**Unmanned helicopter for medical drops**

**Who and why**
- We fly medicines to clinics that lose their roads in the wet season.
- We build and repair our field equipment in our own workshop, so crews must be able to open, adjust and mend this aircraft.

**Product**
- An unmanned helicopter that finds a drop zone with its camera and releases a carton by parachute.
- 20 a year. Premium product: reliability counts before price.

**Load**
- 25 kg drop load: an insulated carton 550 x 535 x 295 mm, with its parachutes.
- Released within 1 second of the command.
- Camera turret: 200 mm across, 4 kg, 28 V, held by four M6 screws on a 92 x 132 mm pattern. It needs a free view below.

**Flight**
- 1.5 hours with 25 kg aboard; cruise at 80 km/h.
- Take-off mass up to 250 kg.
- Hover at its full mass at sea level in 45 °C.
- Main rotor at 985 rpm, to suit our tracking and balancing kit.
- Rotor circle up to 3.8 m, for our fenced pads.
- The rotors must keep turning if the drive fails.

**Ground**
- Lands on unprepared ground, where no mains power is available.
- With the main blades off, it rolls into a van space 3.6 m long, 1.4 m wide and 1.5 m high.
- One person readies it for rolling, with no more than 250 N of hand force.
- A stop switch on the outside shuts down the drive.

**Environment and supply**
- -20 to 45 °C, outdoors, with rain and dust.
- 28 V on board.

# The design

**What the hover asks for**

I set the take-off mass at 210 kg, well inside the 250 allowed. That is 2,060 N of lift. With a 3.3 m rotor the disc is 8.55 m², the ideal downwash 9.9 m/s and the ideal power 20.4 kW. At an assumed rotor efficiency of 0.7 the mast needs 29 kW, or 283 N m at 985 rpm. The tail rotor takes about 4 kW and the gears and belt about 5%, so the rotors take 35 kW from the engine. The generator adds about 1.

A 2.6 m rotor would need 37 kW at the mast, which leaves a 41 kW engine nothing. A 3.8 m rotor would save almost 4 kW. But it pushes the tail rotor back by 250 mm and makes the aircraft 3.52 m long, too close to the van's 3.6.

**Petrol, not batteries**

Ninety minutes at 35 kW is 52 kWh. At 0.2 kWh/kg the battery alone would weigh 260 kg. A liquid-cooled 41 kW two-stroke twin with a 1 kW generator does the job, and fuel can be carried to any pad. Two HDPE tanks of about 27 l each stand beside the mast, so the balance hardly moves as they empty. The carton hangs under the mast for the same reason: its middle is 8 mm behind the mast's axis.

**From 6,300 rpm to two rotors**

The whole reduction is 6.4. A belt drive of 30 to 64 teeth does the first part and a bevel pair of 15 to 45 the second. A single bevel pair of 6.4 would need a crown wheel of 96 teeth, 384 mm across at module 4; mine is 180. The engine stands ahead of the mast, where it balances the tail. A centrifugal clutch lets it idle with the rotors still. A sprag freewheel in the large pulley lets both rotors run on when it stops.

A second pinion on the crown wheel drives the tail shaft, a 25 x 1.5 aluminium tube at 2,955 rpm. Over its whole 1.64 m its first bending speed would be about 1,500 rpm, so it would run beyond resonance. A bearing near the middle raises that to about 5,100. A 30 to 18 bevel pair then turns the tail rotor at 4,925 rpm.

**A head with few joints**

Two blades on a teetering hub need one hinge for flapping. Three blades would need three flapping hinges and would not store as flat. Each blade weighs about 2.3 kg with its middle 0.92 m out, so it pulls with 2.3 x 103² x 0.92 = 22.5 kN. With grip and fork, I estimate 25 kN on the roller thrust bearing. The M12 screw behind it sees 25,000 / 84 = 298 MPa, against a proof stress of 970 for class 12.9. Its preload, and its fatigue over many starts, must still be worked out.

The blade is an aluminium spar with 0.4 mm skins over foam. An 8 mm brass rod in the nose brings the centre of mass to the quarter chord. Hub, grips and forks are 7075; mast and spindles are 42CrMo4.

**What the servos must hold**

Spinning blades try to flatten their pitch. With a chordwise radius of gyration of 35 mm, that is 7 N m at 14 degrees; bearing friction adds about 2. On a 67 mm pitch arm this makes 134 N per link. Shared by three servos it is 90 N each, and I allow another 170 for full cyclic. On a 36 mm horn, 260 N is 9.4 N m, against 20 rated.

The tail must hold 283 / 1.985 = 143 N in hover, and 194 N at the full 385 N m of mast torque. Its 590 mm rotor then works at a mean lift coefficient of 0.86 and 1.16. The second is at the edge of stall. For the same thrusts in air of 45 °C both are a tenth higher, and the second is past it.

**Holding and dropping the carton**

A strap runs under the carton from a fixed anchor to a turning hook. Two hooks would have to open together. Half of the load is 25 x 9.81 / 2 = 123 N. But the parachutes hang in front, so the carton also levers against the tray behind, and each end of the strap carries about 180 N with 18 kg in the carton and 7 in the parachutes. The hook's finger is an arc about its shaft, so the load does not turn it. It lets go after about 43 degrees, which takes 0.24 s at 180 degrees a second. An arming box must pass current first.

**Legs around a wide load**

Two bowed arches straddle the carton and stand on flat skids. At the rear, straight tubes from the frame to the skids would cut the carton's corner. The arches are 15 mm 6061 plate, cut and rolled. In a level landing at 2 g the rear legs, which carry about 55% of the load, take 1,133 N each, 342 mm outside their bolts. That is 387 N m on 1,690 mm³, or 230 MPa beside the bolt hole. With the twist from the flared foot it nears 260, and 6061-T6 yields at about 275.

For rolling, a lever with two 220 mm wheels hangs on each skid. Its wheels lie 118 mm from the pivot and 409 mm from the grip. Even fully fuelled it takes about 210 N of hand force per side. The levers come off before flight.

**Making twenty a year**

Twenty sets don't pay for injection moulds. The body is 3 mm ASA, formed and routed, in six shells that lap over each other. Each side shell comes off with 11 screws and opens the engine bay. The frame is S355 tube, 20 x 20 x 1.2, sawn and welded, which our workshop can mend. Gearbox, head and tail parts are turned or milled from bar and plate. Plates and brackets are laser cut. The air duct and small fittings with curved faces are printed in PA12. The blade spars and tail blades are cut from extruded sections.

Engine, clutch, belt, gears, bearings, servos, camera, radio and flight computer are bought.

**Wires, hoses and supply**

The steady loads on the power board add up to 28.5 A, against 36 from the generator. A 25.6 V battery starts the engine. Servos and camera share a CAN bus. The tail loom runs in a 24 x 12 duct on the boom. The tanks' vents end outside, under the belly. The stop switch opens a relay that cuts ignition, fuel pumps and the servos.

**Building and servicing it**

The frame is welded first. The gearbox is built with its mast on the bench and lowered in. Engine, belt, radiator, servos and head follow, then boom and tail, tanks, belly, landing gear and side shells. The blades follow, with one bolt each, then cargo and wheels. Peeling 3 mm laminated shims under the engine tightens the belt, which means loosening the engine.

**Check against the brief**

- Drop load 25 kg, carton size: met. The tray is 559 x 544 mm inside, and the hook's finger bends at 180 x 26 / 101 = 46 MPa, where 304 steel yields at about 205.
- Release within 1 s: met on paper, 0.24 s of hook travel. At 3 g, strap friction exceeds the servo's rated torque. Its 7 N m peak still turns the hook up to a friction coefficient of about 0.24 at strap and shaft alike, so a drop under that load must be timed before release.
- Camera: met; it hangs in the open under the nose.
- Take-off mass: met, 210 kg. The budget is 178 kg dry with drop load and dollies, but the parts add up to an estimated 192. So fuel and load share the mass: without the 9 kg of dollies, 210 - 183 = 27 kg of fuel beside 25 kg of load.
- 1.5 hours: to be tested. At 0.4 kg/kWh and 36 kW, hovering for that long burns 21.6 kg. That leaves about 5 kg in reserve, but only if the estimated mass holds, so the first aircraft must be weighed.
- 80 km/h: to be tested.
- Hover at 45 °C: missed on paper by about 0.5 kW. The rotors need about 36.5 kW from the engine and the generator about 1, and the engine gives about 37 in thin air. A few kilograms less fuel would close the gap. But that fuel is the reserve for the 1.5 hours, so the engine must be a heavier 45 kW one: 45 x 37 / 41 = 40.6 kW, with the mast still held to 385 N m. Its extra weight, and the fuel to carry it, must come on top of the 210 kg. The 40.6 kW is only 8% above the 37.5 needed, before that weight and on an assumed rotor efficiency, so a hover at full mass must prove it.
- 985 rpm, and rotors free of a dead engine: met.
- Rotor circle: met, 3.3 m.
- Van: met for size. It is 3.27 m long, 1.26 m wide over the wheels and 1.31 m high on them. But the wheels stand ahead of the centre of mass, so the skids' heels drag unless someone holds up the boom with about 200 N. The dolly lugs must move back until the wheels stand under that centre, with levers that are longer, to stay within 250 N, and pass outside the rear legs.
- Hand force: met, about 210 N.
- Stop switch: met only while the rotor stands still. It sits under the rear of the belly, inside the rotor circle, and it cuts the blades' servos too. A hand-held radio stop, live only on the ground, must cut the engine from outside the circle, and the servos need a feed that no stop opens.
- Unprepared ground: partly met. I estimate that the legs stay elastic only up to a touchdown of 0.6 to 0.7 m/s. After a harder one they are inspected. The strap under the carton clears level ground by only 34 mm, and the soft parachute pouches hang up to about 39 mm below the skids, so they must be tied higher before the wheels come off. The arches must stand 100 mm taller, which lifts the pouches 61 mm clear and still fits the van at 1.41 m; drop tests must set their thickness.
- -20 to 45 °C, rain and dust: to be tested, gearbox temperature above all.
- 28 V: met.
- Price: not costed.

Two more weak spots are mine. The input shaft's roller bearing has an estimated life of 275 hours at full power and about 1,100 in cruise, so it is a service part, and its change interval must be set well below those hours. And the tail rotor has no thrust in reserve at full mast torque. Its blades must widen from 65 to 80 mm, which lowers 1.16 to 0.94, or 1.04 at 45 °C. With the present pitch weights they would overload the tail servo, so those must grow too, and the hub must be checked for the higher pull.

The model that follows has none of these five changes yet. I hold back its release for all of them.

design.py (build123d, millimetres) builds the pieces and their assembly, and ends with product, the parts list, where each made piece names the folder of its shop programs. Its other words: bodies: what moves as one, the first standing still; joins: how the copies of a body hold; joints: a tree, each at 0 in the pose drawn; stops: copies that meet at the end of a range; loops: pins that close a linkage; couples: gears, screws, belts and cables; cables: drawn only; order: each copy with the way it comes from, and how far; show: about six seconds of the product at work; carries: the load of its use; yearly: how many are made in a year; spec: the ratings, loads, sizes and flows of such a product; drives: what moves each axis; tools: tool points with their payload; balances: it walks, flies, swims or balances; tolerances: datums, sizes and fits that matter, by piece. Part 1 of 6:

FILE: design.py
"""One unmanned helicopter with camera turret, drop rack and handling dollies.

Places are in the aircraft's frame: x forward, y to its left, z up, the mast at x = 0.
STANCE sets it down, nose up, on the dolly wheels and the heels of the skids.
"""
import contextlib
import functools
import itertools
import math
from bisect import bisect
from collections import namedtuple

from build123d import *


X, Y, Z = Vector(1, 0, 0), Vector(0, 1, 0), Vector(0, 0, 1)
SIDES = (-1, 1)  # right, left

# Main rotor
ROTOR_D, ROTOR_TURN, BLADE_Z, TEETER_Z, STOP_Z, TEETER = 3300, -3.5, 1229, 1244, 1202, 6
CHORD, ROOT_X, BOLT_X, BLADE_T, DOUBLER_T, CAP_L, PITCH = 140, 195, 237, 16, 5, 12, 6
HORN_BALL = (0, 67, -35)  # the pitch link's ball, from the blade's axis
# Swashplate and its servos
SWASH_Z, UPPER_R, UPPER_UP, LOWER_R, LOWER_DOWN, GUIDE_D = 1040, 78, 11, 82, 20, 45
SERVO_TURNS, SERVO_R, SERVO_UP, SERVO_ARM, FIXED_TURN = (90, 210, 330), 54, 70, 36, 30
SCISSOR_L, LINK_L, LINK_T, LINK_W, BALL_W = 42, 55, 8, 9.8, 16
# Drive: engine, 8M belt, bevel gearbox, tail shaft, bevel box
DRIVE_Z, CRANK_Z, BELT_X, BELT_W, BELT_PITCH, BELT_TEETH, SMALL_TEETH, LARGE_TEETH = 748, 602.5, 200, 50, 8, 85, 30, 64
MODULE, CROWN_TEETH, PINION_TEETH, TAIL_MODULE, TAIL_WHEEL_TEETH, TAIL_PINION_TEETH = 4, 45, 15, 2, 30, 18
CASE_Z, CASE_H, CASE_BORE, CASE_FACE, CASE_SCREW_R, CARRIER_D, LID_T, TOWER_D = 674, 116, 196, 118, 106, 72, 10, 72
LID_Z = CASE_Z + CASE_H
# Boom and tail
BOOM_D, BOOM_WALL, BOOM_FRONT, CLAMP_XS, BAND_XS, DUCT_X = 110, 1.5, -340, (-370, -700), (-1580, -1700), (-1545, -880)
TAIL_X, TAIL_Y, TAIL_D, TAIL_CHORD, TAIL_PITCH, TAIL_BOLT, TAIL_ROOT = -1985, 155, 590, 65, 6, 121, 108
BOOM_REAR = TAIL_X + 64
# Frame of square tube
TUBE, TUBE_WALL, FRAME_Y, LOW_Z, UP_Z, RAIL_SLOPE, RAIL_AT = 20, 1.2, 150, 530, 660, 17, (570, 900)
# Landing gear, dollies, rack
SKID_Y, SKID_Z, SKID_W, SKID_T, SKID_X, GEAR_X, ARCH_REACH, ARCH_T, ARCH_TOP = 492, 10, 110, 8, (-540, 645), 80, 282, 15, 440
TIP_R, TIP_TURN, TIP_L, TIP_CORNER = 68, 26, 46, 44
AXLE_X, AXLE_Z, WHEEL_D, WHEEL_HUB, WHEEL_GAP, LUG_XS, LUG_Z = 187, 66, 220, 75, 110, (-55, 305), 38
LEVER_LIFT, GRIP_AT, GRIP_TUBE = 45, (-222, 36), (16, 1.5, 110)  # a dolly's lever, and the bar across its end
ARCH_XS = (GEAR_X + ARCH_REACH, GEAR_X - ARCH_REACH)
TRAY_X, TRAY_Y, TRAY_TOP, TRAY_DEEP, RACK_TOP, CARTON_Z, STRAP_X = (-290, 275), 275, 345, 32, 395, 45, -25
CAMERA_X, CAMERA_Z, CAMERA_D, SHELF_Z = 632, 388, 200, 378

HEEL = Vector(AXLE_X - SKID_X[0], SKID_Z + SKID_T / 2 + TIP_R - AXLE_Z)  # from the axle to the middle of a skid's rear bend
NOSE_UP = math.degrees(math.atan2(HEEL.Y, HEEL.X) + math.asin((WHEEL_D / 2 - TIP_R - SKID_T / 2) / HEEL.length))
SWING = Rot(0, -NOSE_UP, 0)
STANCE = Pos(0, 0, WHEEL_D / 2 - (SWING * Pos(AXLE_X, 0, AXLE_Z)).position.Z) * SWING

# ---------------------------------------------------------------- features

Hole = namedtuple("Hole", "at along d depth kind", defaults=["drill"])  # kind: drill, ream, tap (blind) or tap through
THREAD_PITCH = {3: 0.5, 4: 0.7, 5: 0.8, 6: 1, 8: 1.25, 10: 1.5, 12: 1.75, 14: 2}
CLEAR = {3: 3.4, 4: 4.5, 5: 5.5, 6: 6.6, 8: 9, 10: 11, 12: 13}


def sin(a):
    return math.sin(math.radians(a))


def cos(a):
    return math.cos(math.radians(a))


def ring_of(r, turns, z=0):
    return [(r * cos(a), r * sin(a), z) for a in turns]


def spot(origin, axis=Z, across=None):
    """The place whose z runs along axis, and whose x points across."""
    axis = Vector(axis).normalized()
    across = Vector(across) if across is not None else X if abs(axis.X) < 0.9 else Y
    return Plane(Vector(origin), (across - axis * across.dot(axis)).normalized(), axis).location


def point(place, *p):
    return (place * Pos(*p)).position


def way(place, v=Z):
    return point(place, *v) - place.position


def rod(d, start, end, mode=Mode.ADD):
    start, end = Vector(start), Vector(end)
    add(Solid.make_cylinder(d / 2, (end - start).length, Plane(spot(start, end - start))), mode=mode)


def block(x, y, z, r=0, about=Axis.Z, mode=Mode.ADD):
    """A block between two values on each axis; r rounds the edges along about, or all of them if that is None."""
    box = Solid.make_box(x[1] - x[0], y[1] - y[0], z[1] - z[0], Plane((x[0], y[0], z[0])))
    add(box.fillet(r, box.edges().filter_by(about) if about else box.edges()) if r else box, mode=mode)


def corners(profile):
    """A turned profile of (radius, z); a third number is the chamfer at that corner."""
    out = []
    for before, here, after in zip(profile[-1:] + profile, profile, profile[1:] + profile):
        for to in (before, after) if len(here) > 2 else (here,):
            share = here[2] / math.dist(here[:2], to[:2]) if to is not here else 0
            out.append((here[0] + (to[0] - here[0]) * share, here[1] + (to[1] - here[1]) * share))
    return out


def spin(profile, place=Location(), mode=Mode.ADD):
    add(place * Solid.revolve(Face(Wire.make_polygon([(r, 0, z) for r, z in corners(profile)])), 360, Axis.Z), mode=mode)


def rounded(points, plane=Plane.XY):
    """A face through (u, v); a third number is the corner's radius, as far as it fits."""
    marks = []
    for before, here, after in zip(points[-1:] + points, points, points[1:] + points):
        p, a, b = Vector(*here[:2]), Vector(*before[:2]) - Vector(*here[:2]), Vector(*after[:2]) - Vector(*here[:2])
        half = math.radians(a.get_angle(b)) / 2
        if len(here) < 3 or half > 1.565:
            marks.append([p])
            continue
        room = [v.length * (0.48 if len(q) > 2 else 0.95) for v, q in ((a, before), (b, after))]
        back = min(here[2] / math.tan(half), *room)
        r, inward = back * math.tan(half), (a.normalized() + b.normalized()).normalized()
        marks.append([p + a.normalized() * back, p + inward * (r / math.sin(half) - r), p + b.normalized() * back])
    edges = []
    for mark, onward in zip(marks, marks[1:] + marks):
        edges += [Edge.make_three_point_arc(*mark)] if len(mark) > 1 else []
        edges.append(Edge.make_line(mark[-1], onward[0]))
    return plane.location * Face(Wire(edges))


def raised(face, by, mode=Mode.ADD):
    add(Solid.extrude(face, Vector(by)), mode=mode)


def bore(holes):
    cutters = []
    for h in holes:
        plane = Plane(spot(Vector(h.at) - Vector(h.along).normalized(), h.along))
        cutter = Solid.make_cylinder(h.d / 2, h.depth + 1, plane)
        if h.kind == "tap":
            cutter += Solid.make_cylinder((h.d - THREAD_PITCH[h.d]) / 2, h.depth + 1 + 2 * THREAD_PITCH[h.d], plane)
        cutters.append(cutter)
    add(cutters, mode=Mode.SUBTRACT)


def thread(d, start, end, male=False, pitch=None):
    return {"male": male, "d": d, "pitch": pitch or THREAD_PITCH[d], "from": list(Vector(start)), "to": list(Vector(end))}


def threads(holes):
    return [thread(h.d, h.at, Vector(h.at) + Vector(h.along).normalized() * h.depth) for h in holes if h.kind.startswith("tap")]


def slot(start, end, width):
    start, end = Vector(*start), Vector(*end)
    on = (end - start).normalized() * width / 2
    side = Z.cross(on)
    return Face(Wire([Edge.make_line(start - side, end - side), Edge.make_three_point_arc(end - side, end + on, end + side),
                      Edge.make_line(end + side, start + side), Edge.make_three_point_arc(start + side, start - on, start - side)]))


def keyway(width, length, middle, floor):
    """A round-ended keyway along z on the -x side of a shaft; floor: its bottom, from the axis."""
    raised(Plane.YZ.offset(-floor).location * slot((0, middle - (length - width) / 2), (0, middle + (length - width) / 2), width), (-20, 0, 0), Mode.SUBTRACT)


def curve(knots, values):
    """A natural cubic spline through rows of values."""
    h, count = [b - a for a, b in zip(knots, knots[1:])], len(knots)
    bends = []
    for v in zip(*values):
        c, d, m = [0.0] * count, [0.0] * count, [0.0] * count
        for i in range(1, count - 1):
            pivot = 2 * (h[i - 1] + h[i]) - h[i - 1] * c[i - 1]
            c[i], d[i] = h[i] / pivot, (6 * ((v[i + 1] - v[i]) / h[i] - (v[i] - v[i - 1]) / h[i - 1]) - h[i - 1] * d[i - 1]) / pivot
        for i in range(count - 2, 0, -1):
            m[i] = d[i] - c[i] * m[i + 1]
        bends.append(m)

    def at(s):
        i = min(max(bisect(knots, s) - 1, 0), count - 2)
        a, b = (knots[i + 1] - s) / h[i], (s - knots[i]) / h[i]
        return [a * p + b * q + ((a**3 - a) * m[i] + (b**3 - b) * m[i + 1]) * h[i] ** 2 / 6 for p, q, m in zip(values[i], values[i + 1], bends)]
    return at


# ---------------------------------------------------------------- body shells

# x, half width, top, bottom, widest line, fullness above and below, forward lean
BODY = [(-925, 128, 888, 626, 774, 2.6, 2.3, 0), (-915, 152, 905, 609, 774, 2.6, 2.3, 0), (-897, 168, 917, 598, 774, 2.6, 2.3, 0),
        (-850, 194, 941, 578, 773, 2.6, 2.4, 0), (-780, 228, 973, 550, 771, 2.6, 2.5, 0), (-550, 328, 1057, 486, 770, 2.5, 2.5, 0),
        (-250, 425, 1118, 445, 768, 2.5, 2.6, 0), (50, 470, 1132, 433, 766, 2.5, 2.7, 0), (350, 458, 1099, 456, 762, 2.5, 2.7, 0),
        (620, 396, 1019, 504, 758, 2.5, 2.6, 0.05), (800, 315, 935, 544, 754, 2.5, 2.5, 0.18), (880, 270, 890, 566, 750, 2.5, 2.5, 0.28),
        (920, 247, 868, 578, 749, 2.5, 2.5, 0.33), (947, 229, 849, 588, 749, 2.6, 2.5, 0.33), (966, 213, 828, 597, 748, 2.8, 2.5, 0.33),
        (977, 202, 812, 604, 746, 2.9, 2.5, 0.33), (990, 187, 792, 613, 744, 3, 2.5, 0.33)]
FACET_X = 977  # the flat front of the nose, which leans as its sections do
LEAN_Z = 750  # the sections of the nose lean about this height
WALL, LAP = 3, 4.5  # cover and belly lie one lap under the side shells, nose and tail cap two
DECK_Z, DECK_R, FLOOR_Z, FLOOR_R, OPENING_R, FAIRING = 1167, 26, 456, 60, 112, (-8, 290, 215, 95)  # mast fairing: middle, half length, half width, rise
OVAL_DEEP, HATCH_DEEP = 9, 15
GRILLE_ROWS, GRILLE_PITCH, GRILLE_WEB, GRILLE_W, GRILLE_FADE = 23, 54, 9, (6, 8), 150  # toward the rear, over GRILLE_FADE, the slots grow short and narrow
BIG = 2000  # a corner as round as its sides allow

# Outlines on the right side, as (x, z)
SIDE_SEAM = [(-882, 850, BIG), (-882, 786, BIG), (-868, 705, BIG), (-811, 668, BIG), (-691, 640, BIG), (-547, 611, BIG), (-424, 590, BIG), (-157, 565, BIG), (98, 560, BIG),
             (342, 576, BIG), (582, 612, BIG), (700, 639, BIG), (790, 664, BIG), (822, 717, BIG), (853, 802, BIG), (868, 842, BIG), (884, 868)]
OVAL = [(-728, 830), (-716, 893), (-614, 935), (-445, 972), (-230, 1002), (0, 1013), (230, 1001), (413, 977), (580, 937), (700, 900), (742, 860), (738, 790), (706, 720), (640, 694),
        (480, 670), (305, 648), (100, 638), (-159, 645), (-400, 668), (-600, 700), (-700, 745)]
OVAL_FLOOR = [(-690, 830), (-684, 880), (-604, 914), (-440, 951), (-228, 981), (0, 992), (228, 983), (410, 963), (574, 922), (678, 890), (711, 855), (706, 795), (679, 736), (632, 711),
              (476, 685), (303, 663), (100, 658), (-157, 666), (-396, 689), (-590, 722), (-668, 758)]
HATCH = [(343, 958), (391, 950), (471, 935), (544, 917), (611, 899), (651, 889), (674, 877), (689, 862), (696, 840), (692, 815), (684, 792), (674, 763), (657, 739), (631, 723), (599, 717),
         (542, 705), (465, 693), (384, 682), (330, 676), (307, 676), (284, 681), (266, 700), (261, 725), (260, 753), (263, 817), (268, 881), (272, 915), (279, 936), (294, 953), (318, 960)]
HATCH_BEVEL = 10
HATCH_SLOTS = [((341, 944), (386, 937)), ((406, 933), (455, 924)), ((474, 920), (520, 909)), ((538, 904), (582, 892)), ((601, 887), (643, 876)), ((661, 868), (677, 853), (680, 833)),
               ((676, 814), (664, 779)), ((657, 763), (643, 747), (625, 738)), ((609, 734), (569, 726)), ((553, 723), (509, 715)), ((493, 712), (450, 706)), ((434, 704), (382, 697)),
               ((366, 695), (321, 691)), ((304, 691), (284, 700), (276, 723)), ((275, 742), (276, 788)), ((277, 805), (281, 852)), ((283, 870), (287, 911)), ((291, 927), (303, 941), (323, 946))]
BELLY_EDGE = [(-800, 620, BIG), (-768, 662, BIG), (-740, 682, BIG), (-680, 676, BIG), (-547, 650, BIG), (-406, 630, BIG), (-157, 604, BIG), (98, 600, BIG), (374, 617, BIG), (582, 648, BIG),
              (723, 682, BIG), (775, 686, BIG), (796, 650, BIG), (806, 610, BIG)]
NOSE_EDGE = [(770, 600, BIG), (765, 650, BIG), (768, 700, BIG), (780, 770, BIG), (815, 850, BIG), (842, 882, BIG)]
TAIL_EDGE = [(-762, 600, BIG), (-756, 660, BIG), (-756, 715, BIG), (-790, 790, BIG), (-812, 870, BIG), (-815, 915, BIG)]
# Outlines on the top, as (x, y)
TOP_SEAM = [(822, -222, BIG), (660, -250, BIG), (429, -286, BIG), (300, -297, BIG), (165, -295, BIG), (135, -250, BIG), (100, -190, BIG), (78, -150, BIG)]
COVER_EDGE = [(945, -60, BIG), (939, -140, BIG), (926, -186, BIG), (902, -205, BIG), (870, -226, BIG), (800, -243, BIG), (660, -278, BIG), (483, -322, BIG), (300, -325, BIG), (125, -320, BIG), (105, -250, BIG), (60, -160, BIG)]
GRILLE_EDGE = [(225, 250), (400, 252), (630, 218), (810, 188), (925, 158)]
GRILLE_X, GRILLE_RIM = (228, 925), 295  # its rear and front ends; the rear one lies further forward ahead of the fairing
# Fasteners of a side shell, as (x, z), by what lies under them
ON_BELLY, ON_NOSE, ON_TAIL, ON_COVER = [(-406, 611), (-6, 582), (374, 597), (723, 662)], [(811, 737), (855, 850)], [(-787, 694)], [(483, 1008), (156, 1073)]
SPINE_X, SPINE_Y, TAIL_TOP_X, CHIN_AT = -322, 32, -842, (787, 120)  # fasteners along the top and under the chin
PANEL_HOLE, WELL_HOLE, LOOM_HOLE = 6, 9.6, 10

KNOTS = [sum(math.dist(a[:2], b[:2]) for a, b in zip(BODY, BODY[1:k + 1])) for k in range(len(BODY))]
body_row = curve(KNOTS, BODY)


def hull(s, turn):
    """The outer skin, s along the body and turn degrees round it from the left side over the top."""
    x, half, top, bottom, mid, above, below, lean = body_row(s)
    c, h = cos(turn), sin(turn)
    n = above if h > 0 else below
    r = (abs(c) ** n + abs(h) ** n) ** (-1 / n)
    y, z = half * r * c, mid + (top - mid if h > 0 else mid - bottom) * r * h
    x += lean * (z - LEAN_Z)
    out = math.hypot((x - FAIRING[0]) / FAIRING[1], y / FAIRING[2])
    return x, y, z + (FAIRING[3] * math.exp(-4.6 * out**5) if h > 0 else 0)


def skin(s, turn, depth=0.0):
    """The point that lies depth under the skin, and the outward normal there."""
    normal = (Vector(hull(s, turn + 0.1)) - Vector(hull(s, turn - 0.1))).cross(Vector(hull(s + 0.5, turn)) - Vector(hull(s - 0.5, turn))).normalized()
    return Vector(hull(s, turn)) - normal * depth, normal


def sought(miss, turns):
    """Where on the skin both values of miss vanish."""
    s, t = min(((s, t) for s in range(40, 2060, 100) for t in turns), key=lambda q: math.hypot(*miss(hull(*q))))
    for _ in range(25):
        (a, b), (c, d), (e, f) = miss(hull(s, t)), miss(hull(s + 0.1, t)), miss(hull(s, t + 0.01))
        det = (c - a) * (f - b) - (e - a) * (d - b)
        s, t = s - max(-40, min(40, 0.1 * (a * (f - b) - b * (e - a)) / det)), t - max(-6, min(6, 0.01 * (b * (c - a) - a * (d - b)) / det))
    return s, t


@functools.cache
def on_side(x, z):
    return sought(lambda p: (p[0] - x, p[2] - z), range(120, 250, 15))


@functools.cache
def on_plan(x, y, top=True):
    return sought(lambda p: (p[0] - x, p[1] - y), range(30, 160, 15) if top else range(210, 340, 15))


def mirrored(p):
    return Vector(p.X, -p.Y, p.Z)


def closed_spline(points, knots, part):
    """A smooth ring in two edges, which meet at its first point and at the one numbered part."""
    ring, points = Edge.make_spline(points, periodic=True, parameters=knots).geom_adaptor(), [*points, points[0]]
    return Wire([Edge.make_spline(points[a:b + 1], [Vector(ring.DN(knots[k], 1)) for k in (a, b)], parameters=knots[a:b + 1], scale=False) for a, b in ((0, part), (part, len(knots) - 1))])


@functools.cache
def body(depth, seam=0):
    """The body as one solid, depth under the skin; seam: where round it its two halves meet."""
    spots = [0, 13, 27, 48, 80, *range(125, 700, 60), *range(700, 1340, 32), *range(1360, 1900, 55), *(KNOTS[12] + d for d in (-36, -14, 6, 26, 46, 64, 82)), KNOTS[-1]]
    half = [*range(-90, 40, 10), *range(40, 90, 5)]
    turns = sorted((a - seam) % 360 + seam for a in half + [90] + [180 - a for a in half[1:]])
    rings = [[skin(s, a, depth)[0] for a in turns] for s in spots]
    for end, inward in ((0, 1), (-1, -1)):  # the ends are flat
        x, *_, lean = body_row(spots[end])
        rings[end] = [Vector(x + lean * (p.Z - LEAN_Z) + inward * depth * math.hypot(1, lean), p.Y, p.Z) for p in rings[end]]
    rings[1:1] = [[a + (b - a) * k / 400 for a, b in zip(*rings[:2])] for k in range(1, 7)]  # close rings hold the slope where the loft starts
    return Solid.make_loft([closed_spline(ring, [*turns, seam + 360], turns.index(seam + 180)) for ring in rings])


def dish(rim, floor, top, bottom, depth, spread):
    """What a sunk panel takes from the right side: an ogee from the rim down to the floor, spread so much wider than the two lie apart."""
    edges = []
    for outline in (rim, floor):
        along = Edge.make_spline([Vector(*p) for p in outline], periodic=True, parameters=list(range(len(outline) + 1))).geom_adaptor()
        edges.append([Vector(on_side(p.X(), p.Y())) for p in (along.Value(k / 2) for k in range(2 * len(outline)))])
    rings = []
    for t in (k / 8 for k in range(-1, 10)):
        u, ring = min(1, max(0, t)), []
        share, slope = 0.2 * t + 0.8 * u * u * (3 - 2 * u), 0.2 + 4.8 * u * (1 - u)
        for a, b in zip(*edges):
            wide = spread * math.dist(hull(a.X, a.Y), hull(b.X, b.Y))
            tilt = math.degrees(math.atan2((bottom - top) * slope, wide))
            at = a + (b - a) * (0.5 + spread * (t - depth * sin(tilt) / wide - 0.5))
            ring.append(skin(at.X, at.Y, top + (bottom - top) * share + depth * cos(tilt))[0])
        rings.append(ring)
    rings = [[Vector(p.X, -560, p.Z) for p in rings[0]], *rings, [Vector(p.X, -60, p.Z) for p in rings[-1]]]
    wires = [closed_spline(r, list(range(len(r) + 1)), len(r) // 2) for r in rings]
    walls = [Face.make_surface_from_curves(*pair) for a, b in (wires[:2], wires[-2:]) for pair in zip(a.edges(), b.edges())]
    return Solid(Shell([Face(wires[0]), Face(wires[-1]), *walls, *Shell.make_loft(wires[1:-1]).faces()]))


def inset(outline, by):
    steps = [(Vector(*b) - Vector(*a)).normalized().cross(Z) * by for a, b in zip(outline[-1:] + outline, outline[1:] + outline[:1])]
    return [(p[0] + s.X, p[1] + s.Y) for p, s in zip(outline, steps)]


def deck(part, depth):
    """Cuts the mast fairing off level."""
    block((-400, 400), (-300, 300), (DECK_Z - depth, 1300), mode=Mode.SUBTRACT)
    fillet(part.faces().filter_by(GeomType.PLANE).sort_by(Axis.Z)[-1].edges(), DECK_R - depth)


def side_body(depth):
    """The body with its mast deck, and the oval and the hatch sunk into its right side."""
    with BuildPart() as part:
        add(body(depth, 60))
        deck(part, depth)
        add(dish(OVAL, OVAL_FLOOR, 0, OVAL_DEEP, depth, 1.6) - body(OVAL_DEEP + depth, 60), mode=Mode.SUBTRACT)
        add(dish(HATCH, inset(HATCH, HATCH_BEVEL), OVAL_DEEP, HATCH_DEEP, depth, 1.4) - body(HATCH_DEEP + depth, 60), mode=Mode.SUBTRACT)
    return part.solid()


def cover_body(depth):
    with BuildPart() as part:
        add(body(LAP + depth))
        deck(part, LAP + depth)
    return part.solid()


def belly_body(depth):
    with BuildPart() as part:
        add(body(LAP + depth))
        block((-500, 500), (-400, 400), (400, FLOOR_Z + depth), mode=Mode.SUBTRACT)  # flat floor over the legs
        fillet(part.faces().filter_by(GeomType.PLANE).sort_by(Axis.Z)[0].edges(), FLOOR_R - depth)
    return part.solid()


def cap_body(depth):
    return body(2 * LAP + depth)


def nose_body(depth):
    aft = -Vector(1, 0, -BODY[-1][-1]).normalized()
    with BuildPart() as part:
        add(cap_body(depth))
        split(bisect_by=Plane(Vector(FACET_X, 0, LEAN_Z) + aft * (2 * LAP + depth), z_dir=aft))
    return part.solid()


# Each shell's own frame: z is the way it comes off its tool
RIGHT_PULL, LEFT_PULL = (spot((0, 0, LEAN_Z), (-sin(4), side * cos(30) * cos(4), sin(30) * cos(4))) for side in SIDES)
COVER_PULL, BELLY_PULL = spot((0, 0, LEAN_Z), (sin(15), 0, cos(15))), spot((0, 0, LEAN_Z), -Z)
NOSE_PULL, TAIL_PULL = spot((800, 0, LEAN_Z), (cos(4), 0, -sin(4)), Y), spot((-750, 0, LEAN_Z), -X, Y)


def seen(pull, p, *more):
    """Where a point lies in a shell's plan."""
    return (*tuple(point(pull.inverse(), *p))[:2], *more)


def side_points(outline, depth):
    return [(skin(*on_side(*p[:2]), depth)[0], *p[2:]) for p in outline]


def plan_points(outline, depth, top=True):
    return [(skin(*on_plan(*p[:2], top), depth)[0], *p[2:]) for p in outline]


def both_sides(points):
    return points + [(mirrored(p[0]), *p[1:]) for p in points[::-1]]


def opening(turns, z):
    return [(Vector(OPENING_R * cos(a), -OPENING_R * sin(a), z), BIG) for a in turns]


def side_outline():
    ridge, under = -1, DECK_Z - WALL  # the inner faces of both shells come nearest on the ridge
    points = side_points(SIDE_SEAM, 0) + plan_points(TOP_SEAM, 0)
    points += [(opening([60], DECK_Z)[0][0],), *opening((80, 100, 120, 140, 160), DECK_Z), (Vector(-OPENING_R, ridge, under),)]
    slope = plan_points([(x, ridge, BIG) for x in (*range(-200, -330, -10), *range(-350, -860, -60))], WALL)
    points += [(Vector(p.X, p.Y, min(p.Z, under)), r) for p, r in slope] + plan_points([(-876, ridge)], WALL) + plan_points([(-877, -70, BIG), (-879, -125, BIG)], 0)
    return rounded([seen(RIGHT_PULL, *p) for p in points])


def hatch_slots():
    """Each slot's middle line in the shell's plan, and its width."""
    return [([seen(RIGHT_PULL, skin(*on_side(*p), HATCH_DEEP)[0]) for p in line], 8 if line[0][1] > 750 and line[-1][0] > 300 else 6) for line in HATCH_SLOTS]


def cover_outline():
    deck = DECK_Z - LAP
    points = plan_points(COVER_EDGE, LAP) + [(opening([70], deck)[0][0],)] + opening((50, 30, 10), deck)
    return rounded([seen(COVER_PULL, *p) for p in both_sides(points)])


def grille_slots():
    """Rows of slots, every other one set half a pitch on."""
    edge, slots = curve([p[0] for p in GRILLE_EDGE], GRILLE_EDGE), []
    for row in range(GRILLE_ROWS):
        share = 2 * row / (GRILLE_ROWS - 1) - 1
        rear = GRILLE_RIM + (GRILLE_X[0] - GRILLE_RIM) * share**2
        for front in range(GRILLE_X[1] + row % 2 * GRILLE_PITCH // 2, round(rear) + 14, -GRILLE_PITCH):
            grown = min(1, (front - rear) / GRILLE_FADE)
            width, back = GRILLE_W[grown > 0.5], front - (GRILLE_PITCH - GRILLE_WEB) * (0.2 + 0.8 * grown)
            ends = [(u, share * edge(u)[1]) for u in (back + width / 2, min(front, GRILLE_X[1]) - width / 2)]
            under_antenna = abs((front + back) / 2 - PUCK_AT[0]) < 72 and abs(ends[0][1] - PUCK_AT[1]) < 34
            if not under_antenna:
                slots.append(([seen(COVER_PULL, skin(*on_plan(*p), LAP)[0]) for p in ends], width))
    return slots


def belly_outline():
    points = plan_points([(-806, -40, BIG), (-805, -100, BIG)], LAP, False) + side_points(BELLY_EDGE, LAP) + plan_points([(808, -160, BIG), (810, -60, BIG)], LAP, False)
    return rounded([seen(BELLY_PULL, *p) for p in both_sides(points)])


def belly_windows():
    """Round openings: leg posts, camera turret, tail pipe, shelf hangers, rack posts."""
    places = [((x, side * FRAME_Y), 34) for x in ARCH_XS for side in SIDES] + [((CAMERA_X, 0), CAMERA_D + 6), (TAIL_PIPE, 80)]
    places += [((x, side * HANGER_Y), 28) for x in HANGER_XS for side in SIDES] + [((x, side * FRAME_Y), 22) for x in BEAM_XS for side in SIDES]
    return [Face(Wire.make_circle(d / 2, Plane(seen(BELLY_PULL, (*p, 0))))) for p, d in places]


def nose_outline():
    points = plan_points([(768, -50, BIG), (769, -140, BIG)], 2 * LAP, False) + side_points(NOSE_EDGE, 2 * LAP) + plan_points([(868, -185, BIG), (895, -130, BIG), (905, -50, BIG)], 2 * LAP)
    return rounded([seen(NOSE_PULL, *p) for p in both_sides(points)])


def tail_outline():
    points = plan_points([(-765, -35, BIG), (-764, -95, BIG)], 2 * LAP, False) + side_points(TAIL_EDGE, 2 * LAP) + plan_points([(-815, -85, BIG), (-815, -30, BIG)], 2 * LAP)
    return rounded([seen(TAIL_PULL, *p) for p in both_sides(points)])


def boom_window():
    with BuildSketch() as window:
        with Locations(seen(TAIL_PULL, (0, 0, DRIVE_Z))):
            Circle(BOOM_D / 2 + 3)
        with Locations(seen(TAIL_PULL, (0, 0, DRIVE_Z + BOOM_D / 2))):
            RectangleRounded(30, 34, 6)  # for the cable duct
    return window.face()


def slot_face(line, width):
    if len(line) == 2:
        return slot(*line, width)
    with BuildSketch() as bent:
        SlotArc(Edge.make_three_point_arc(*line), width)
    return bent.face()


def shell(solid, pull, outline, windows, holes):
    """The wall between a body and the same body one wall deeper, trimmed and pierced, in its own frame."""
    with BuildPart() as part:
        add(pull.inverse() * solid(0))
        raised(Pos(0, 0, -50) * outline, (0, 0, 700), Mode.INTERSECT)
        add(pull.inverse() * solid(WALL), mode=Mode.SUBTRACT)
        add(max(part.solids(), key=lambda s: s.volume), mode=Mode.REPLACE)
        if windows:
            add([Solid.extrude(Pos(0, 0, -20) * w, (0, 0, 700)) for w in windows], mode=Mode.SUBTRACT)
        bore(own_holes(pull, holes))
    return part.part


def own_holes(pull, holes):
    return [h._replace(at=point(pull.inverse(), *h.at), along=way(pull.inverse(), h.along)) for h in holes]


def seat(where, depth, side=-1):
    """The place on a shell's outer face, z outward; side 1 takes a place of the right side over to the left."""
    p, normal = skin(*where, depth)
    return spot(mirrored(p), mirrored(normal)) if side > 0 else spot(p, normal)


def hole_at(place, d, under=0.0):
    return Hole(point(place, 0, 0, 1 - under), -way(place), d, WALL + 3)


def fitting(where, depth, feet, side=-1):
    """A fitting's place, its sole on the flanges of its rubber nuts, and those nuts' places on the shell."""
    flat = seat(where, depth)
    back, nuts = flat.inverse(), []
    for u, v in feet:
        s, t = where
        for _ in range(6):
            (a, b, _), (c, d, _), (e, f, _) = (point(back, *skin(*q, depth)[0]) for q in ((s, t), (s + 1, t), (s, t + 0.1)))
            det = (c - a) * (f - b) - (e - a) * (d - b)
            s, t = s - ((a - u) * (f - b) - (b - v) * (e - a)) / det, t - 0.1 * ((b - v) * (c - a) - (a - u) * (d - b)) / det
        nuts.append(point(back, *skin(s, t, depth)[0]).Z)
    level = sum(nuts) / len(nuts)
    if side > 0:
        flat = seat(where, depth, side)
    return flat * Pos(0, 0, level + NUT_FLANGE), [flat * Pos(u, -side * v, level) for u, v in feet]


NUT_FLANGE = LAP - WALL
TAIL_PIPE, HANGER_XS, HANGER_Y, BELLY_POST_XS = (560, 262), (-700, -415), 125, (-100, 200)
BEAM_XS, STAYS = (-262, 130), {"Rear stay": (-478, -158), "Front stay": (490, -154)}  # the stays hold the belly near its ends
PUCK_AT, PUCK_FEET, LIGHT_FEET, PITOT_FEET, SOCKET_FEET = (560, -206), [(u * 41, v * 20) for u in SIDES for v in SIDES], [(-44, 0), (44, 0)], [(-27, 0), (27, 0)], [(-25, 0), (25, 0)]
PUCK, PUCK_NUTS = fitting(on_plan(*PUCK_AT), LAP, PUCK_FEET)
LIGHTS = [fitting(on_side(-15, 524), LAP, LIGHT_FEET, side) for side in SIDES]
PITOT, PITOT_NUTS = fitting(on_side(655, 572), LAP, PITOT_FEET)
WHIP, WHIP_NUTS = fitting(on_plan(486, -196, False), LAP, [(0, 0)])
PROBE, PROBE_NUTS = fitting(on_plan(905, -1, False), 2 * LAP, [(0, 0)])
SOCKET, SOCKET_NUTS = fitting(on_plan(850, -50, False), 2 * LAP, SOCKET_FEET)


def side_seats(side):
    """A side shell's fasteners, by the shell that lies under them."""
    found = {name: [on_side(*p) for p in points] for name, points in (("belly", ON_BELLY), ("nose", ON_NOSE), ("tail", ON_TAIL), ("cover", ON_COVER))}
    found["spine"] = [on_plan(SPINE_X, -SPINE_Y)]
    found["tail"].append(on_plan(TAIL_TOP_X, -SPINE_Y))
    return {name: [seat(w, 0, side) for w in wheres] for name, wheres in found.items()}


SEATS = {side: side_seats(side) for side in SIDES}
CHIN_SEATS = [seat(on_plan(CHIN_AT[0], -CHIN_AT[1], False), LAP, side) for side in SIDES]
STAY_SEATS = {name: [seat(on_plan(*p, False), LAP, side) for side in SIDES] for name, p in STAYS.items()}
FLOOR_SEATS = [spot((x, side * FRAME_Y, FLOOR_Z), -Z) for x in BELLY_POST_XS for side in SIDES] + [p for places in STAY_SEATS.values() for p in places]


def under_sides(name, depth):
    return [hole_at(p, WELL_HOLE, depth) for side in SIDES for p in SEATS[side][name]]


def fitting_holes(nuts, *lead_in):
    return [hole_at(p, WELL_HOLE) for p in nuts] + [hole_at(p, LOOM_HOLE, 0.5) for p in lead_in]


SIDE_HOLES = [hole_at(p, PANEL_HOLE) for places in SEATS[-1].values() for p in places]
COVER_HOLES = under_sides("cover", LAP) + fitting_holes(PUCK_NUTS, PUCK)
BELLY_HOLES = (under_sides("belly", LAP) + [hole_at(p, PANEL_HOLE) for p in CHIN_SEATS] + [hole_at(p, WELL_HOLE) for p in FLOOR_SEATS] + fitting_holes(PITOT_NUTS, PITOT) + fitting_holes(WHIP_NUTS)
               + [h for place, nuts in LIGHTS for h in fitting_holes(nuts, place)])
NOSE_HOLES = under_sides("nose", 2 * LAP) + [hole_at(p, WELL_HOLE, LAP) for p in CHIN_SEATS] + fitting_holes(PROBE_NUTS) + fitting_holes(SOCKET_NUTS, SOCKET)
TAIL_HOLES = under_sides("tail", 2 * LAP)


@functools.cache
def make_right_shell():
    return shell(side_body, RIGHT_PULL, side_outline(), [slot_face(*s) for s in hatch_slots()], SIDE_HOLES)


def make_left_shell():
    with BuildPart() as part:
        add(make_right_shell())
        mirror(about=Plane.XZ, mode=Mode.REPLACE)
    return part.part


def make_top_cover():
    return shell(cover_body, COVER_PULL, cover_outline(), [slot_face(*s) for s in grille_slots()], COVER_HOLES)


def make_belly():
    return shell(belly_body, BELLY_PULL, belly_outline(), belly_windows(), BELLY_HOLES)


def make_nose():
    return shell(nose_body, NOSE_PULL, nose_outline(), [], NOSE_HOLES)


def make_tail_cap():
    return shell(cap_body, TAIL_PULL, tail_outline(), [boom_window()], TAIL_HOLES)


def make_spine_plate():
    """Joins the side shells behind the mast"""
    with BuildPart() as plate:
        add(body(LAP))
        block((SPINE_X - 22, SPINE_X + 22), (-55, 55), (1000, 1200), 10, mode=Mode.INTERSECT)
        add(body(LAP + WALL), mode=Mode.SUBTRACT)
        bore([h._replace(depth=7) for h in under_sides("spine", LAP)])
    return plate.part


# ---------------------------------------------------------------- frame: TIG-welded steel tube and plate

LOW_TOP, UP_TOP, POST_L, CROSS_L = LOW_Z + TUBE / 2, UP_Z + TUBE / 2, UP_Z - LOW_Z - TUBE, 2 * FRAME_Y - TUBE
LOW_X, UP_X, RAIL_X, POST_XS, OUTRIGGER_XS = (-570, 590), (-710, 540), (110, 760), (-370, -130, 130), (-170, 110)
BRACES = [(-553, -1), (-519, 1), (-225, -1), (-95, 1), (280, -1)]  # where each stands, and the way it leans
RAIL_POST_XS, FOOT_XS, FOOT_Y, CLAMP_SCREW_Y = (130, 550), (325, 500), 105, 50
RAIL = Pos(RAIL_AT[0], 0, RAIL_AT[1]) * Rot(0, RAIL_SLOPE, 0)
RADIATOR_XS, PUMP_X, PUMP_FOOT, BOTTLE_ZS, FIRE_WALL_X = (-150, 160), -220, 55, (760, 820), 232
LOW_CROSS_XS, UP_CROSS_XS = (-560, HANGER_XS[1], *ARCH_XS, 462), POST_XS[1:]


def rail_under(x):
    return RAIL_AT[1] - (x - RAIL_AT[0]) * math.tan(math.radians(RAIL_SLOPE)) - TUBE / 2 / cos(RAIL_SLOPE)


BUSH_D, BUSHED = 12, {"Upper longeron": 5, "Rear rail post": 5, "Radiator rail": 6, "Clamp tube": 8}  # screws pass the tubes in welded bushes


def bushed(xs):
    return [Hole((x, 0, TUBE / 2), -Z, BUSH_D + 0.1, TUBE + 1) for x in xs]


# Each tube lies along its own x: from, to, the bevels of its ends, its holes
TUBES = {
    "Lower longeron": (*LOW_X, 0, 0, []),
    "Upper longeron": (*UP_X, 0, 0, bushed((PUMP_X - PUMP_FOOT, PUMP_X + PUMP_FOOT))),
    "Cross tube": (-CROSS_L / 2, CROSS_L / 2, 0, 0, []),
    "Clamp tube": (-CROSS_L / 2, CROSS_L / 2, 0, 0, bushed((-CLAMP_SCREW_Y, CLAMP_SCREW_Y))),
    "Outrigger": (-330, 330, 0, 0, []),
    "Post": (0, POST_L, 0, 0, []),
    "Brace": (0, POST_L * math.sqrt(2), 45, 45, []),
    "Rear rail post": (UP_TOP, rail_under(RAIL_POST_XS[0]), 0, RAIL_SLOPE, bushed(BOTTLE_ZS)),
    "Front rail post": (LOW_TOP, rail_under(RAIL_POST_XS[1]), 0, RAIL_SLOPE, []),
    "Radiator rail": (*((x - RAIL_AT[0]) / cos(RAIL_SLOPE) for x in RAIL_X), 0, 0, bushed(RADIATOR_XS)),
}


def make_tube(name):
    start, end, first, last, holes = TUBES[name]
    with BuildPart() as tube:
        with BuildSketch(Plane.YZ.offset(start - TUBE)):
            RectangleRounded(TUBE, TUBE, 2 * TUBE_WALL)
            RectangleRounded(TUBE - 2 * TUBE_WALL, TUBE - 2 * TUBE_WALL, TUBE_WALL, mode=Mode.SUBTRACT)
        extrude(amount=end - start + 2 * TUBE)
        split(bisect_by=Plane((start, 0, 0), z_dir=(cos(first), 0, -sin(first))))
        split(bisect_by=Plane((end, 0, 0), z_dir=(-cos(last), 0, sin(last))))
        if holes:
            bore(holes)
    return tube.part


# Round bars that hang from the frame, tapped at the lower end: diameter, length, thread, its depth
BARS = {"Leg post": (25, LOW_Z - TUBE / 2 - ARCH_TOP, 10, 24), "Belly post": (14, LOW_Z - TUBE / 2 - FLOOR_Z - LAP, 5, 16), "Rack post": (12, LOW_Z - TUBE / 2 - RACK_TOP, 6, 16)}
BAR_HOLES = {name: [Hole((0, 0, 0), Z, d, deep, "tap")] for name, (*_, d, deep) in BARS.items()}


def make_bar(name):
    d, length, *_ = BARS[name]
    with BuildPart() as bar:
        with BuildSketch():
            Circle(d / 2)
        extrude(amount=length)
        bore(BAR_HOLES[name])
    return bar.part


# The shelf's hangers end under the belly in a flat with a tapped hole: the height of that hole, and of the tube that they hang from
HANGERS, HANGER_D, HANGER_FLAT, HANGER_FLAT_L, HANGER_EYE = {"Rear hanger": (512, UP_Z - TUBE / 2), "Front hanger": (446, LOW_Z - TUBE / 2)}, 10, 4, 18, 8
EYE_HOLES = [Hole((HANGER_FLAT, 0, HANGER_EYE), -X, 5, HANGER_D, "tap through")]


def make_hanger(name):
    eye, top = HANGERS[name]
    with BuildPart() as bar:
        with BuildSketch():
            Circle(HANGER_D / 2)
        extrude(amount=top - eye + HANGER_EYE)
        block((HANGER_FLAT, HANGER_D), (-HANGER_D, HANGER_D), (0, HANGER_FLAT_L), mode=Mode.SUBTRACT)
        bore(EYE_HOLES)
    return bar.part


STAY_D, STAY_HOLES = 12, [Hole((0, 0, 0), Z, 5, 13, "tap")]


def stay(place):
    """A stay's own place over a seat of the belly, its length, and the slant of the end that lies under the longeron."""
    foot, up = point(place, 0, 0, -LAP), -way(place)
    return spot(foot, up, -Z), (LOW_Z - TUBE / 2 - foot.Z) / up.Z, up.get_angle(Z)


def make_stay(name):
    _, length, slant = stay(STAY_SEATS[name][0])
    with BuildPart() as bar:
        with BuildSketch():
            Circle(STAY_D / 2)
        extrude(amount=length + STAY_D)
        split(bisect_by=Plane((0, 0, length), z_dir=(sin(slant), 0, -cos(slant))))
        bore(STAY_HOLES)
    return bar.part


def oblong(x, y, r):
    return [(x[0], y[0], r), (x[1], y[0], r), (x[1], y[1], r), (x[0], y[1], r)]


Plate = namedtuple("Plate", "thick outline holes windows", defaults=[()])  # holes: (x, y, diameter)
CASE_TURNS, MOUNT_NECK = range(30, 360, 60), 22
CAMERA_SCREWS = [(CAMERA_X + u * 46, v * 66) for u in SIDES for v in SIDES]
BATTERY_X, BATTERY_Y, BATTERY_H, BATTERY_FOOT = (-568, -318), (-260, -168), 135, 20  # outside the frame, behind the right shell
BATTERY_SCREWS = [(x + u * 11, y - v * 18) for x, u in zip(BATTERY_X, SIDES) for y, v in zip(BATTERY_Y, SIDES)]
COMPUTER_X, BOARD_X, BOARD, AVIONICS_Z, CLAMP_TOP_Y = -460, -610, (140, 110, 2), 822, 26
COMPUTER_SCREWS = [(COMPUTER_X + u * 50, v * 82) for u in SIDES for v in SIDES]
BOARD_SCREWS = [(u * (BOARD[0] / 2 - 5), v * (BOARD[1] / 2 - 5)) for u in (-1, 0, 1) for v in SIDES]
RADIO_SCREWS = [(x, y) for x in (-665, -440) for y in (-95, 5)]
ANTENNA_X, ANTENNA_SCREW_Y, STOP_AT, BREAKER_AT, ALTIMETER_PLUG = -352, 90, (-640, 75), (-510, 75), (-560, 23)
TAIL_PUCK_X, TAIL_TOP = -1825, DRIVE_Z + 64
FIN_ROOT, FIN_TIP, FIN_SCREW_Z = (-1712, -1514, 686), ((-1769, 363), (-1676, 346)), 676
TOE_R = LUG_Z - SKID_Z - SKID_T
TOE = (LUG_XS[1] + TOE_R * sin(LEVER_LIFT), LUG_Z - TOE_R * cos(LEVER_LIFT))  # where a dolly's raised lever meets the skid
PLATES = {
    "Deck": Plate(4, [(u * x, v * y, 3) for u, v in ((1, 1), (-1, 1), (-1, -1), (1, -1)) for x, y in ((124, 134), (112, 146))[::u * v]], [(0, 0, 170)] + [(x, y, CLEAR[8]) for x, y, _ in ring_of(CASE_SCREW_R, CASE_TURNS)]),
    "Engine plate": Plate(5, [(298, 158, 3), (298, 100, 12), (312, 82, 12), (345, 82, 12), (385, 134, 25), (440, 134, 25), (480, 82, 12), (513, 82, 12), (527, 100, 12), (527, 158, 3)], [(x, FOOT_Y, MOUNT_NECK) for x in FOOT_XS]),
    "Camera plate": Plate(4, [(568, -155, 3), (592, -155, 6), (700, -80, 25), (700, 80, 25), (592, 155, 6), (568, 155, 3)], [(CAMERA_X, 0, 90)] + [(*p, CLEAR[6]) for p in CAMERA_SCREWS]),
    "Battery tray": Plate(3, oblong((-590, -296), (-265, -142), 6), [(*p, CLEAR[6]) for p in BATTERY_SCREWS], [oblong((-545, -341), (-242, -186), 12)]),
    "Fire wall": Plate(1.5, [(FRAME_Y + TUBE / 2, 522), (335, 522, 60), (335, 790, 30), (FRAME_Y + TUBE / 2, 790, 5)], []),  # between the silencer and the left tank
    "Avionics tray": Plate(3, oblong((-715, -355), (-100, 100), 15), [(x, v * CLAMP_TOP_Y, CLEAR[6]) for x in CLAMP_XS for v in SIDES] + [(*p, CLEAR[5]) for p in COMPUTER_SCREWS]
                           + [(BOARD_X + x, y, CLEAR[3]) for x, y in BOARD_SCREWS] + [(COMPUTER_X, 0, 90)]),
    "Fin": Plate(3, [(FIN_ROOT[0], FIN_ROOT[2], 3), (*FIN_TIP[0], 8), (*FIN_TIP[1], 8), (FIN_ROOT[1], FIN_ROOT[2], 3)], [(x, FIN_SCREW_Z, CLEAR[5]) for x in BAND_XS]),
    "Strap anchor": Plate(3, [(-26, 338, 6), (-26, 312, 8), (-20, 276, 6), (20, 276, 6), (26, 312, 8), (26, 338, 6)], [(u * 16, 324, CLEAR[5]) for u in SIDES], [oblong((-14, 14), (284, 292), 3)]),
    "Dolly cheek": Plate(3, [(-240, SKID_Z + SKID_T, 5), (-200, SKID_Z + SKID_T, 20), (-140, 26, 20), (290, 26, 20), TOE, (TOE[0] + 18 * cos(LEVER_LIFT), TOE[1] + 18 * sin(LEVER_LIFT), 3), (318, 56, 14), (226, 92, 40),
                             (166, 138, 16), (132, 138, 16), (60, 62, 30), (36, 62, 6), (36, 88, 6), (10, 88, 8), (-24, 56, 10), (-165, 56, 25), (-240, 50, 12)],
                         [(AXLE_X, AXLE_Z, 25.3), (150, 118, 14), (*GRIP_AT, GRIP_TUBE[0] + 0.3)] + [(x, LUG_Z, 10.3) for x in LUG_XS], [[(70, 38, 6), (160, 38, 8), (160, 92, 8), (125, 92, 8)]]),
}


def plate_face(plate):
    with BuildSketch() as flat:
        add(rounded(plate.outline))
        for x, y, d in plate.holes:
            with Locations((x, y)):
                Circle(d / 2, mode=Mode.SUBTRACT)
        for window in plate.windows:
            add(rounded(window), mode=Mode.SUBTRACT)
    return flat.face()


def make_plate(name):
    with BuildPart() as plate:
        extrude(plate_face(PLATES[name]), PLATES[name].thick, dir=Z)
    return plate.part


# Sheets with both long sides bent up: inner half width, the underside's height, the floor's plate, and a side's plate in (x, z), which starts above the bend
Channel = namedtuple("Channel", "half low floor side")
SHELF_T, SHELF_HALF, SHELF_SIDE_X = 3, HANGER_Y + HANGER_FLAT, (HANGER_XS[0] - 9, HANGER_XS[1] + 9)
(REAR_EYE, _), (FRONT_EYE, _) = HANGERS.values()
PLATE_HALF, PLATE_SIDE_X = 48, (-1915, -1645)
CHANNELS = {
    "Shelf": Channel(SHELF_HALF, SHELF_Z, Plate(SHELF_T, [(SHELF_SIDE_X[0], 3 - SHELF_HALF), (SHELF_SIDE_X[1], 3 - SHELF_HALF), (-335, -105, 10), (-335, 105, 10), (SHELF_SIDE_X[1], SHELF_HALF - 3), (SHELF_SIDE_X[0], SHELF_HALF - 3)],
                                                [(*p, CLEAR[5]) for p in RADIO_SCREWS] + [(ANTENNA_X, v * ANTENNA_SCREW_Y, CLEAR[5]) for v in SIDES] + [(*STOP_AT, 16.2), (*BREAKER_AT, 12.2), (*ALTIMETER_PLUG, 14)]),
                     Plate(SHELF_T, [(SHELF_SIDE_X[0], SHELF_Z + 6), (SHELF_SIDE_X[1], SHELF_Z + 6), (SHELF_SIDE_X[1], FRONT_EYE + 8, 6), (-480, 470, 30), (-682, REAR_EYE + 8, 6), (SHELF_SIDE_X[0], REAR_EYE + 8, 6)],
                           [(x, z, CLEAR[5]) for x, z in zip(HANGER_XS, (REAR_EYE, FRONT_EYE))],
                           [[(-695, 455, 4), (-640, 398, 4), (-452, 398, 4), (-436, 416, 4), (-484, 459, 4), (-650, 501, 4), (-695, 472, 4)], [(-695, 398, 3), (-654, 398, 3), (-695, 440, 3)],
                            [(-439, 398, 3), (-420, 398, 3), (-420, 420, 3)]])),
    "Antenna plate": Channel(PLATE_HALF, TAIL_TOP, Plate(2, [(-1975, -34, 8), (PLATE_SIDE_X[0], 2 - PLATE_HALF), (PLATE_SIDE_X[1], 2 - PLATE_HALF), (PLATE_SIDE_X[1], PLATE_HALF - 2), (PLATE_SIDE_X[0], PLATE_HALF - 2), (-1975, 34, 8)],
                                                         [(BAND_XS[1], v * 14, CLEAR[4]) for v in SIDES] + [(-1965, v * 24, CLEAR[4]) for v in SIDES] + [(TAIL_PUCK_X + u, v, CLEAR[5]) for u, v in PUCK_FEET] + [(TAIL_PUCK_X, 0, LOOM_HOLE)]),
                             Plate(2, [(PLATE_SIDE_X[0], TAIL_TOP + 4), (PLATE_SIDE_X[1], TAIL_TOP + 4), (PLATE_SIDE_X[1] - 6, TAIL_TOP + 20, 3), (PLATE_SIDE_X[0] + 6, TAIL_TOP + 20, 3)], [],
                                   [oblong((x, x + 13), (TAIL_TOP + 9, TAIL_TOP + 16), 2) for x in range(PLATE_SIDE_X[0] + 15, PLATE_SIDE_X[1] - 20, 19)])),
}


def make_channel(name):
    """The bends have an inner radius of one thickness."""
    half, low, floor, side = CHANNELS[name]
    t, (start, _), (end, _) = floor.thick, *side.outline[:2]
    with BuildPart() as sheet:
        extrude(Pos(0, 0, low) * plate_face(floor), t, dir=Z)
        for u in SIDES:
            raised(Plane.YZ.offset(start).location * strip([(0.75 * math.pi * t, u * 1.5 * t)], (u * (half - t), low + t / 2), 90 - 90 * u, t), X * (end - start))
            raised(Plane.XZ.offset(-u * half).location * plate_face(side), Y * u * t)
    return sheet.part


# ---------------------------------------------------------------- landing gear

FOOT_LEAN, LEG_FLAT, LEG_R, LEG_TURN, LEG_Y = 4, 18, 515, 42, 496
KNEE_R = (ARCH_TOP - ARCH_T / 2 - SKID_Z - SKID_T - 0.5 - LEG_FLAT * (cos(FOOT_LEAN) + cos(FOOT_LEAN + LEG_TURN)) - LEG_R * (sin(FOOT_LEAN + LEG_TURN) - sin(FOOT_LEAN))) / (1 - sin(FOOT_LEAN + LEG_TURN))

LEG_PATH = [(LEG_FLAT, None), (LEG_R * math.radians(LEG_TURN), LEG_R), (LEG_FLAT, None), (KNEE_R * math.radians(90 - FOOT_LEAN - LEG_TURN), KNEE_R)]  # length, radius
# run from the foot, how far the middle lies from GEAR_X, width
LEG_ROWS = [(0, 443, 168), (18, 440, 138), (40, 436, 104), (72, 428, 70), (125, 413, 53), (210, 382, 52), (320, 344, 52), (410, 313, 54), (500, 290, 56), (570, ARCH_REACH + 1, 56), (640, ARCH_REACH, 56), (760, ARCH_REACH, 56)]
leg_row = curve([r[0] for r in LEG_ROWS], LEG_ROWS)


def walked(path, start, heading, run):
    """Where a path of straights and turns (left for a positive radius) has come to after run, and its heading in degrees."""
    (u, v), a = start, math.radians(heading)
    for length, r in [*path, (1e4, None)]:
        step = min(length, run)
        b = a + step / r if r else a
        u, v = (u + r * (math.sin(b) - math.sin(a)), v - r * (math.cos(b) - math.cos(a))) if r else (u + step * math.cos(a), v + step * math.sin(a))
        a, run = b, run - step
    return Vector(u, v), math.degrees(a)


def strip(path, start, heading, thick):
    """The section of a bent sheet, about its middle line."""
    runs = [sum(length for length, _ in path[:k]) for k in range(len(path) + 1)]

    def edge(run, off):
        p, a = walked(path, start, heading, run)
        return p + Vector(-sin(a), cos(a)) * off
    edges = [Edge.make_line(edge(run, -thick / 2), edge(run, thick / 2)) for run in (0, runs[-1])]
    for off in (-thick / 2, thick / 2):
        for (_, r), a, b in zip(path, runs, runs[1:]):
            edges.append(Edge.make_three_point_arc(edge(a, off), edge((a + b) / 2, off), edge(b, off)) if r else Edge.make_line(edge(a, off), edge(b, off)))
    return Face(Wire.combine(edges)[0])


LEG_START = ((LEG_Y, SKID_Z + SKID_T + 0.5), 90 + FOOT_LEAN)
LEG_RUN = sum(length for length, _ in LEG_PATH)
ARCH_FLAT = 2 * walked(LEG_PATH, *LEG_START, LEG_RUN)[0].X
ARCH_RUN = 2 * LEG_RUN + ARCH_FLAT


def make_leg_arch():
    """Two legs in one bow, about GEAR_X; the feet flare along the skids."""
    sections = []
    for run in (-3, 8, 18, 29, 40, 55, 72, 95, *range(125, 680, 35), 720, ARCH_RUN / 2 + 5):
        _, middle, width = leg_row(run)
        p, a = walked(LEG_PATH, *LEG_START, run) if run > 0 else (Vector(*LEG_START[0]) + Vector(cos(LEG_START[1]), sin(LEG_START[1])) * run, LEG_START[1])
        sections.append(Wire.make_polygon([(middle + u * width / 2, p.X - sin(a) * v * ARCH_T, p.Y + cos(a) * v * ARCH_T) for u, v in ((-1, -1), (1, -1), (1, 1), (-1, 1))]))
    with BuildPart() as arch:
        raised(Plane.YZ.offset(200).location * strip([*LEG_PATH, (ARCH_FLAT / 2, None)], *LEG_START, ARCH_T), X * 400)
        add(Solid.make_loft(sections), mode=Mode.INTERSECT)
        bore([Hole((ARCH_REACH, FRAME_Y, ARCH_TOP), -Z, CLEAR[10], ARCH_T + 1)])
        mirror(about=Plane.XZ)
    return arch.part


SKID_PATH = [(TIP_L, None), (TIP_R * math.radians(TIP_TURN), TIP_R), (SKID_X[1] - SKID_X[0], None), (TIP_R * math.radians(TIP_TURN), TIP_R), (TIP_L, None)]


def make_skid():
    tip = Vector(SKID_X[0] - TIP_R * sin(TIP_TURN) - TIP_L * cos(TIP_TURN), SKID_Z + SKID_T / 2 + TIP_R * (1 - cos(TIP_TURN)) + TIP_L * sin(TIP_TURN))
    with BuildPart() as skid:
        raised(Plane.XZ.offset(SKID_W / 2).location * strip(SKID_PATH, (tip.X, tip.Y), -TIP_TURN, SKID_T), Y * SKID_W)
        fillet(skid.edges().filter_by(lambda e: abs(e.length - SKID_T) < 0.01 and e.center().Z > tip.Y - 1), TIP_CORNER)
    return skid.part


LUG_W, LUG_L, LUG_H = 25, 30, 32
CHEEK_Y = LUG_W / 2 + 1
LUG_HOLES = [Hole((0, -LUG_W / 2, LUG_Z - SKID_Z - SKID_T), Y, 10.2, LUG_W + 1)]


def make_dolly_lug():
    with BuildPart() as lug:
        block((-LUG_L / 2, LUG_L / 2), (-LUG_W / 2, LUG_W / 2), (0, LUG_H))
        bore(LUG_HOLES)
    return lug.part


AXLE_END = WHEEL_GAP / 2 + WHEEL_HUB
AXLE = [(0, -AXLE_END), (9.98, -AXLE_END, 1), (9.98, -WHEEL_GAP / 2), (12.5, -WHEEL_GAP / 2, 0.5), (12.5, WHEEL_GAP / 2, 0.5), (9.98, WHEEL_GAP / 2), (9.98, AXLE_END, 1), (0, AXLE_END)]
AXLE_HOLES = [Hole((0, 0, side * AXLE_END), Z * -side, 8, 18, "tap") for side in SIDES]


def turned(profile, holes=()):
    with BuildPart() as part:
        spin(profile)
        if holes:
            bore(holes)
    return part.part


def make_dolly_axle():
    return turned(AXLE, AXLE_HOLES)


def make_dolly_grip():
    d, wall, length = GRIP_TUBE
    return make_ring(d - 2 * wall, d, length)
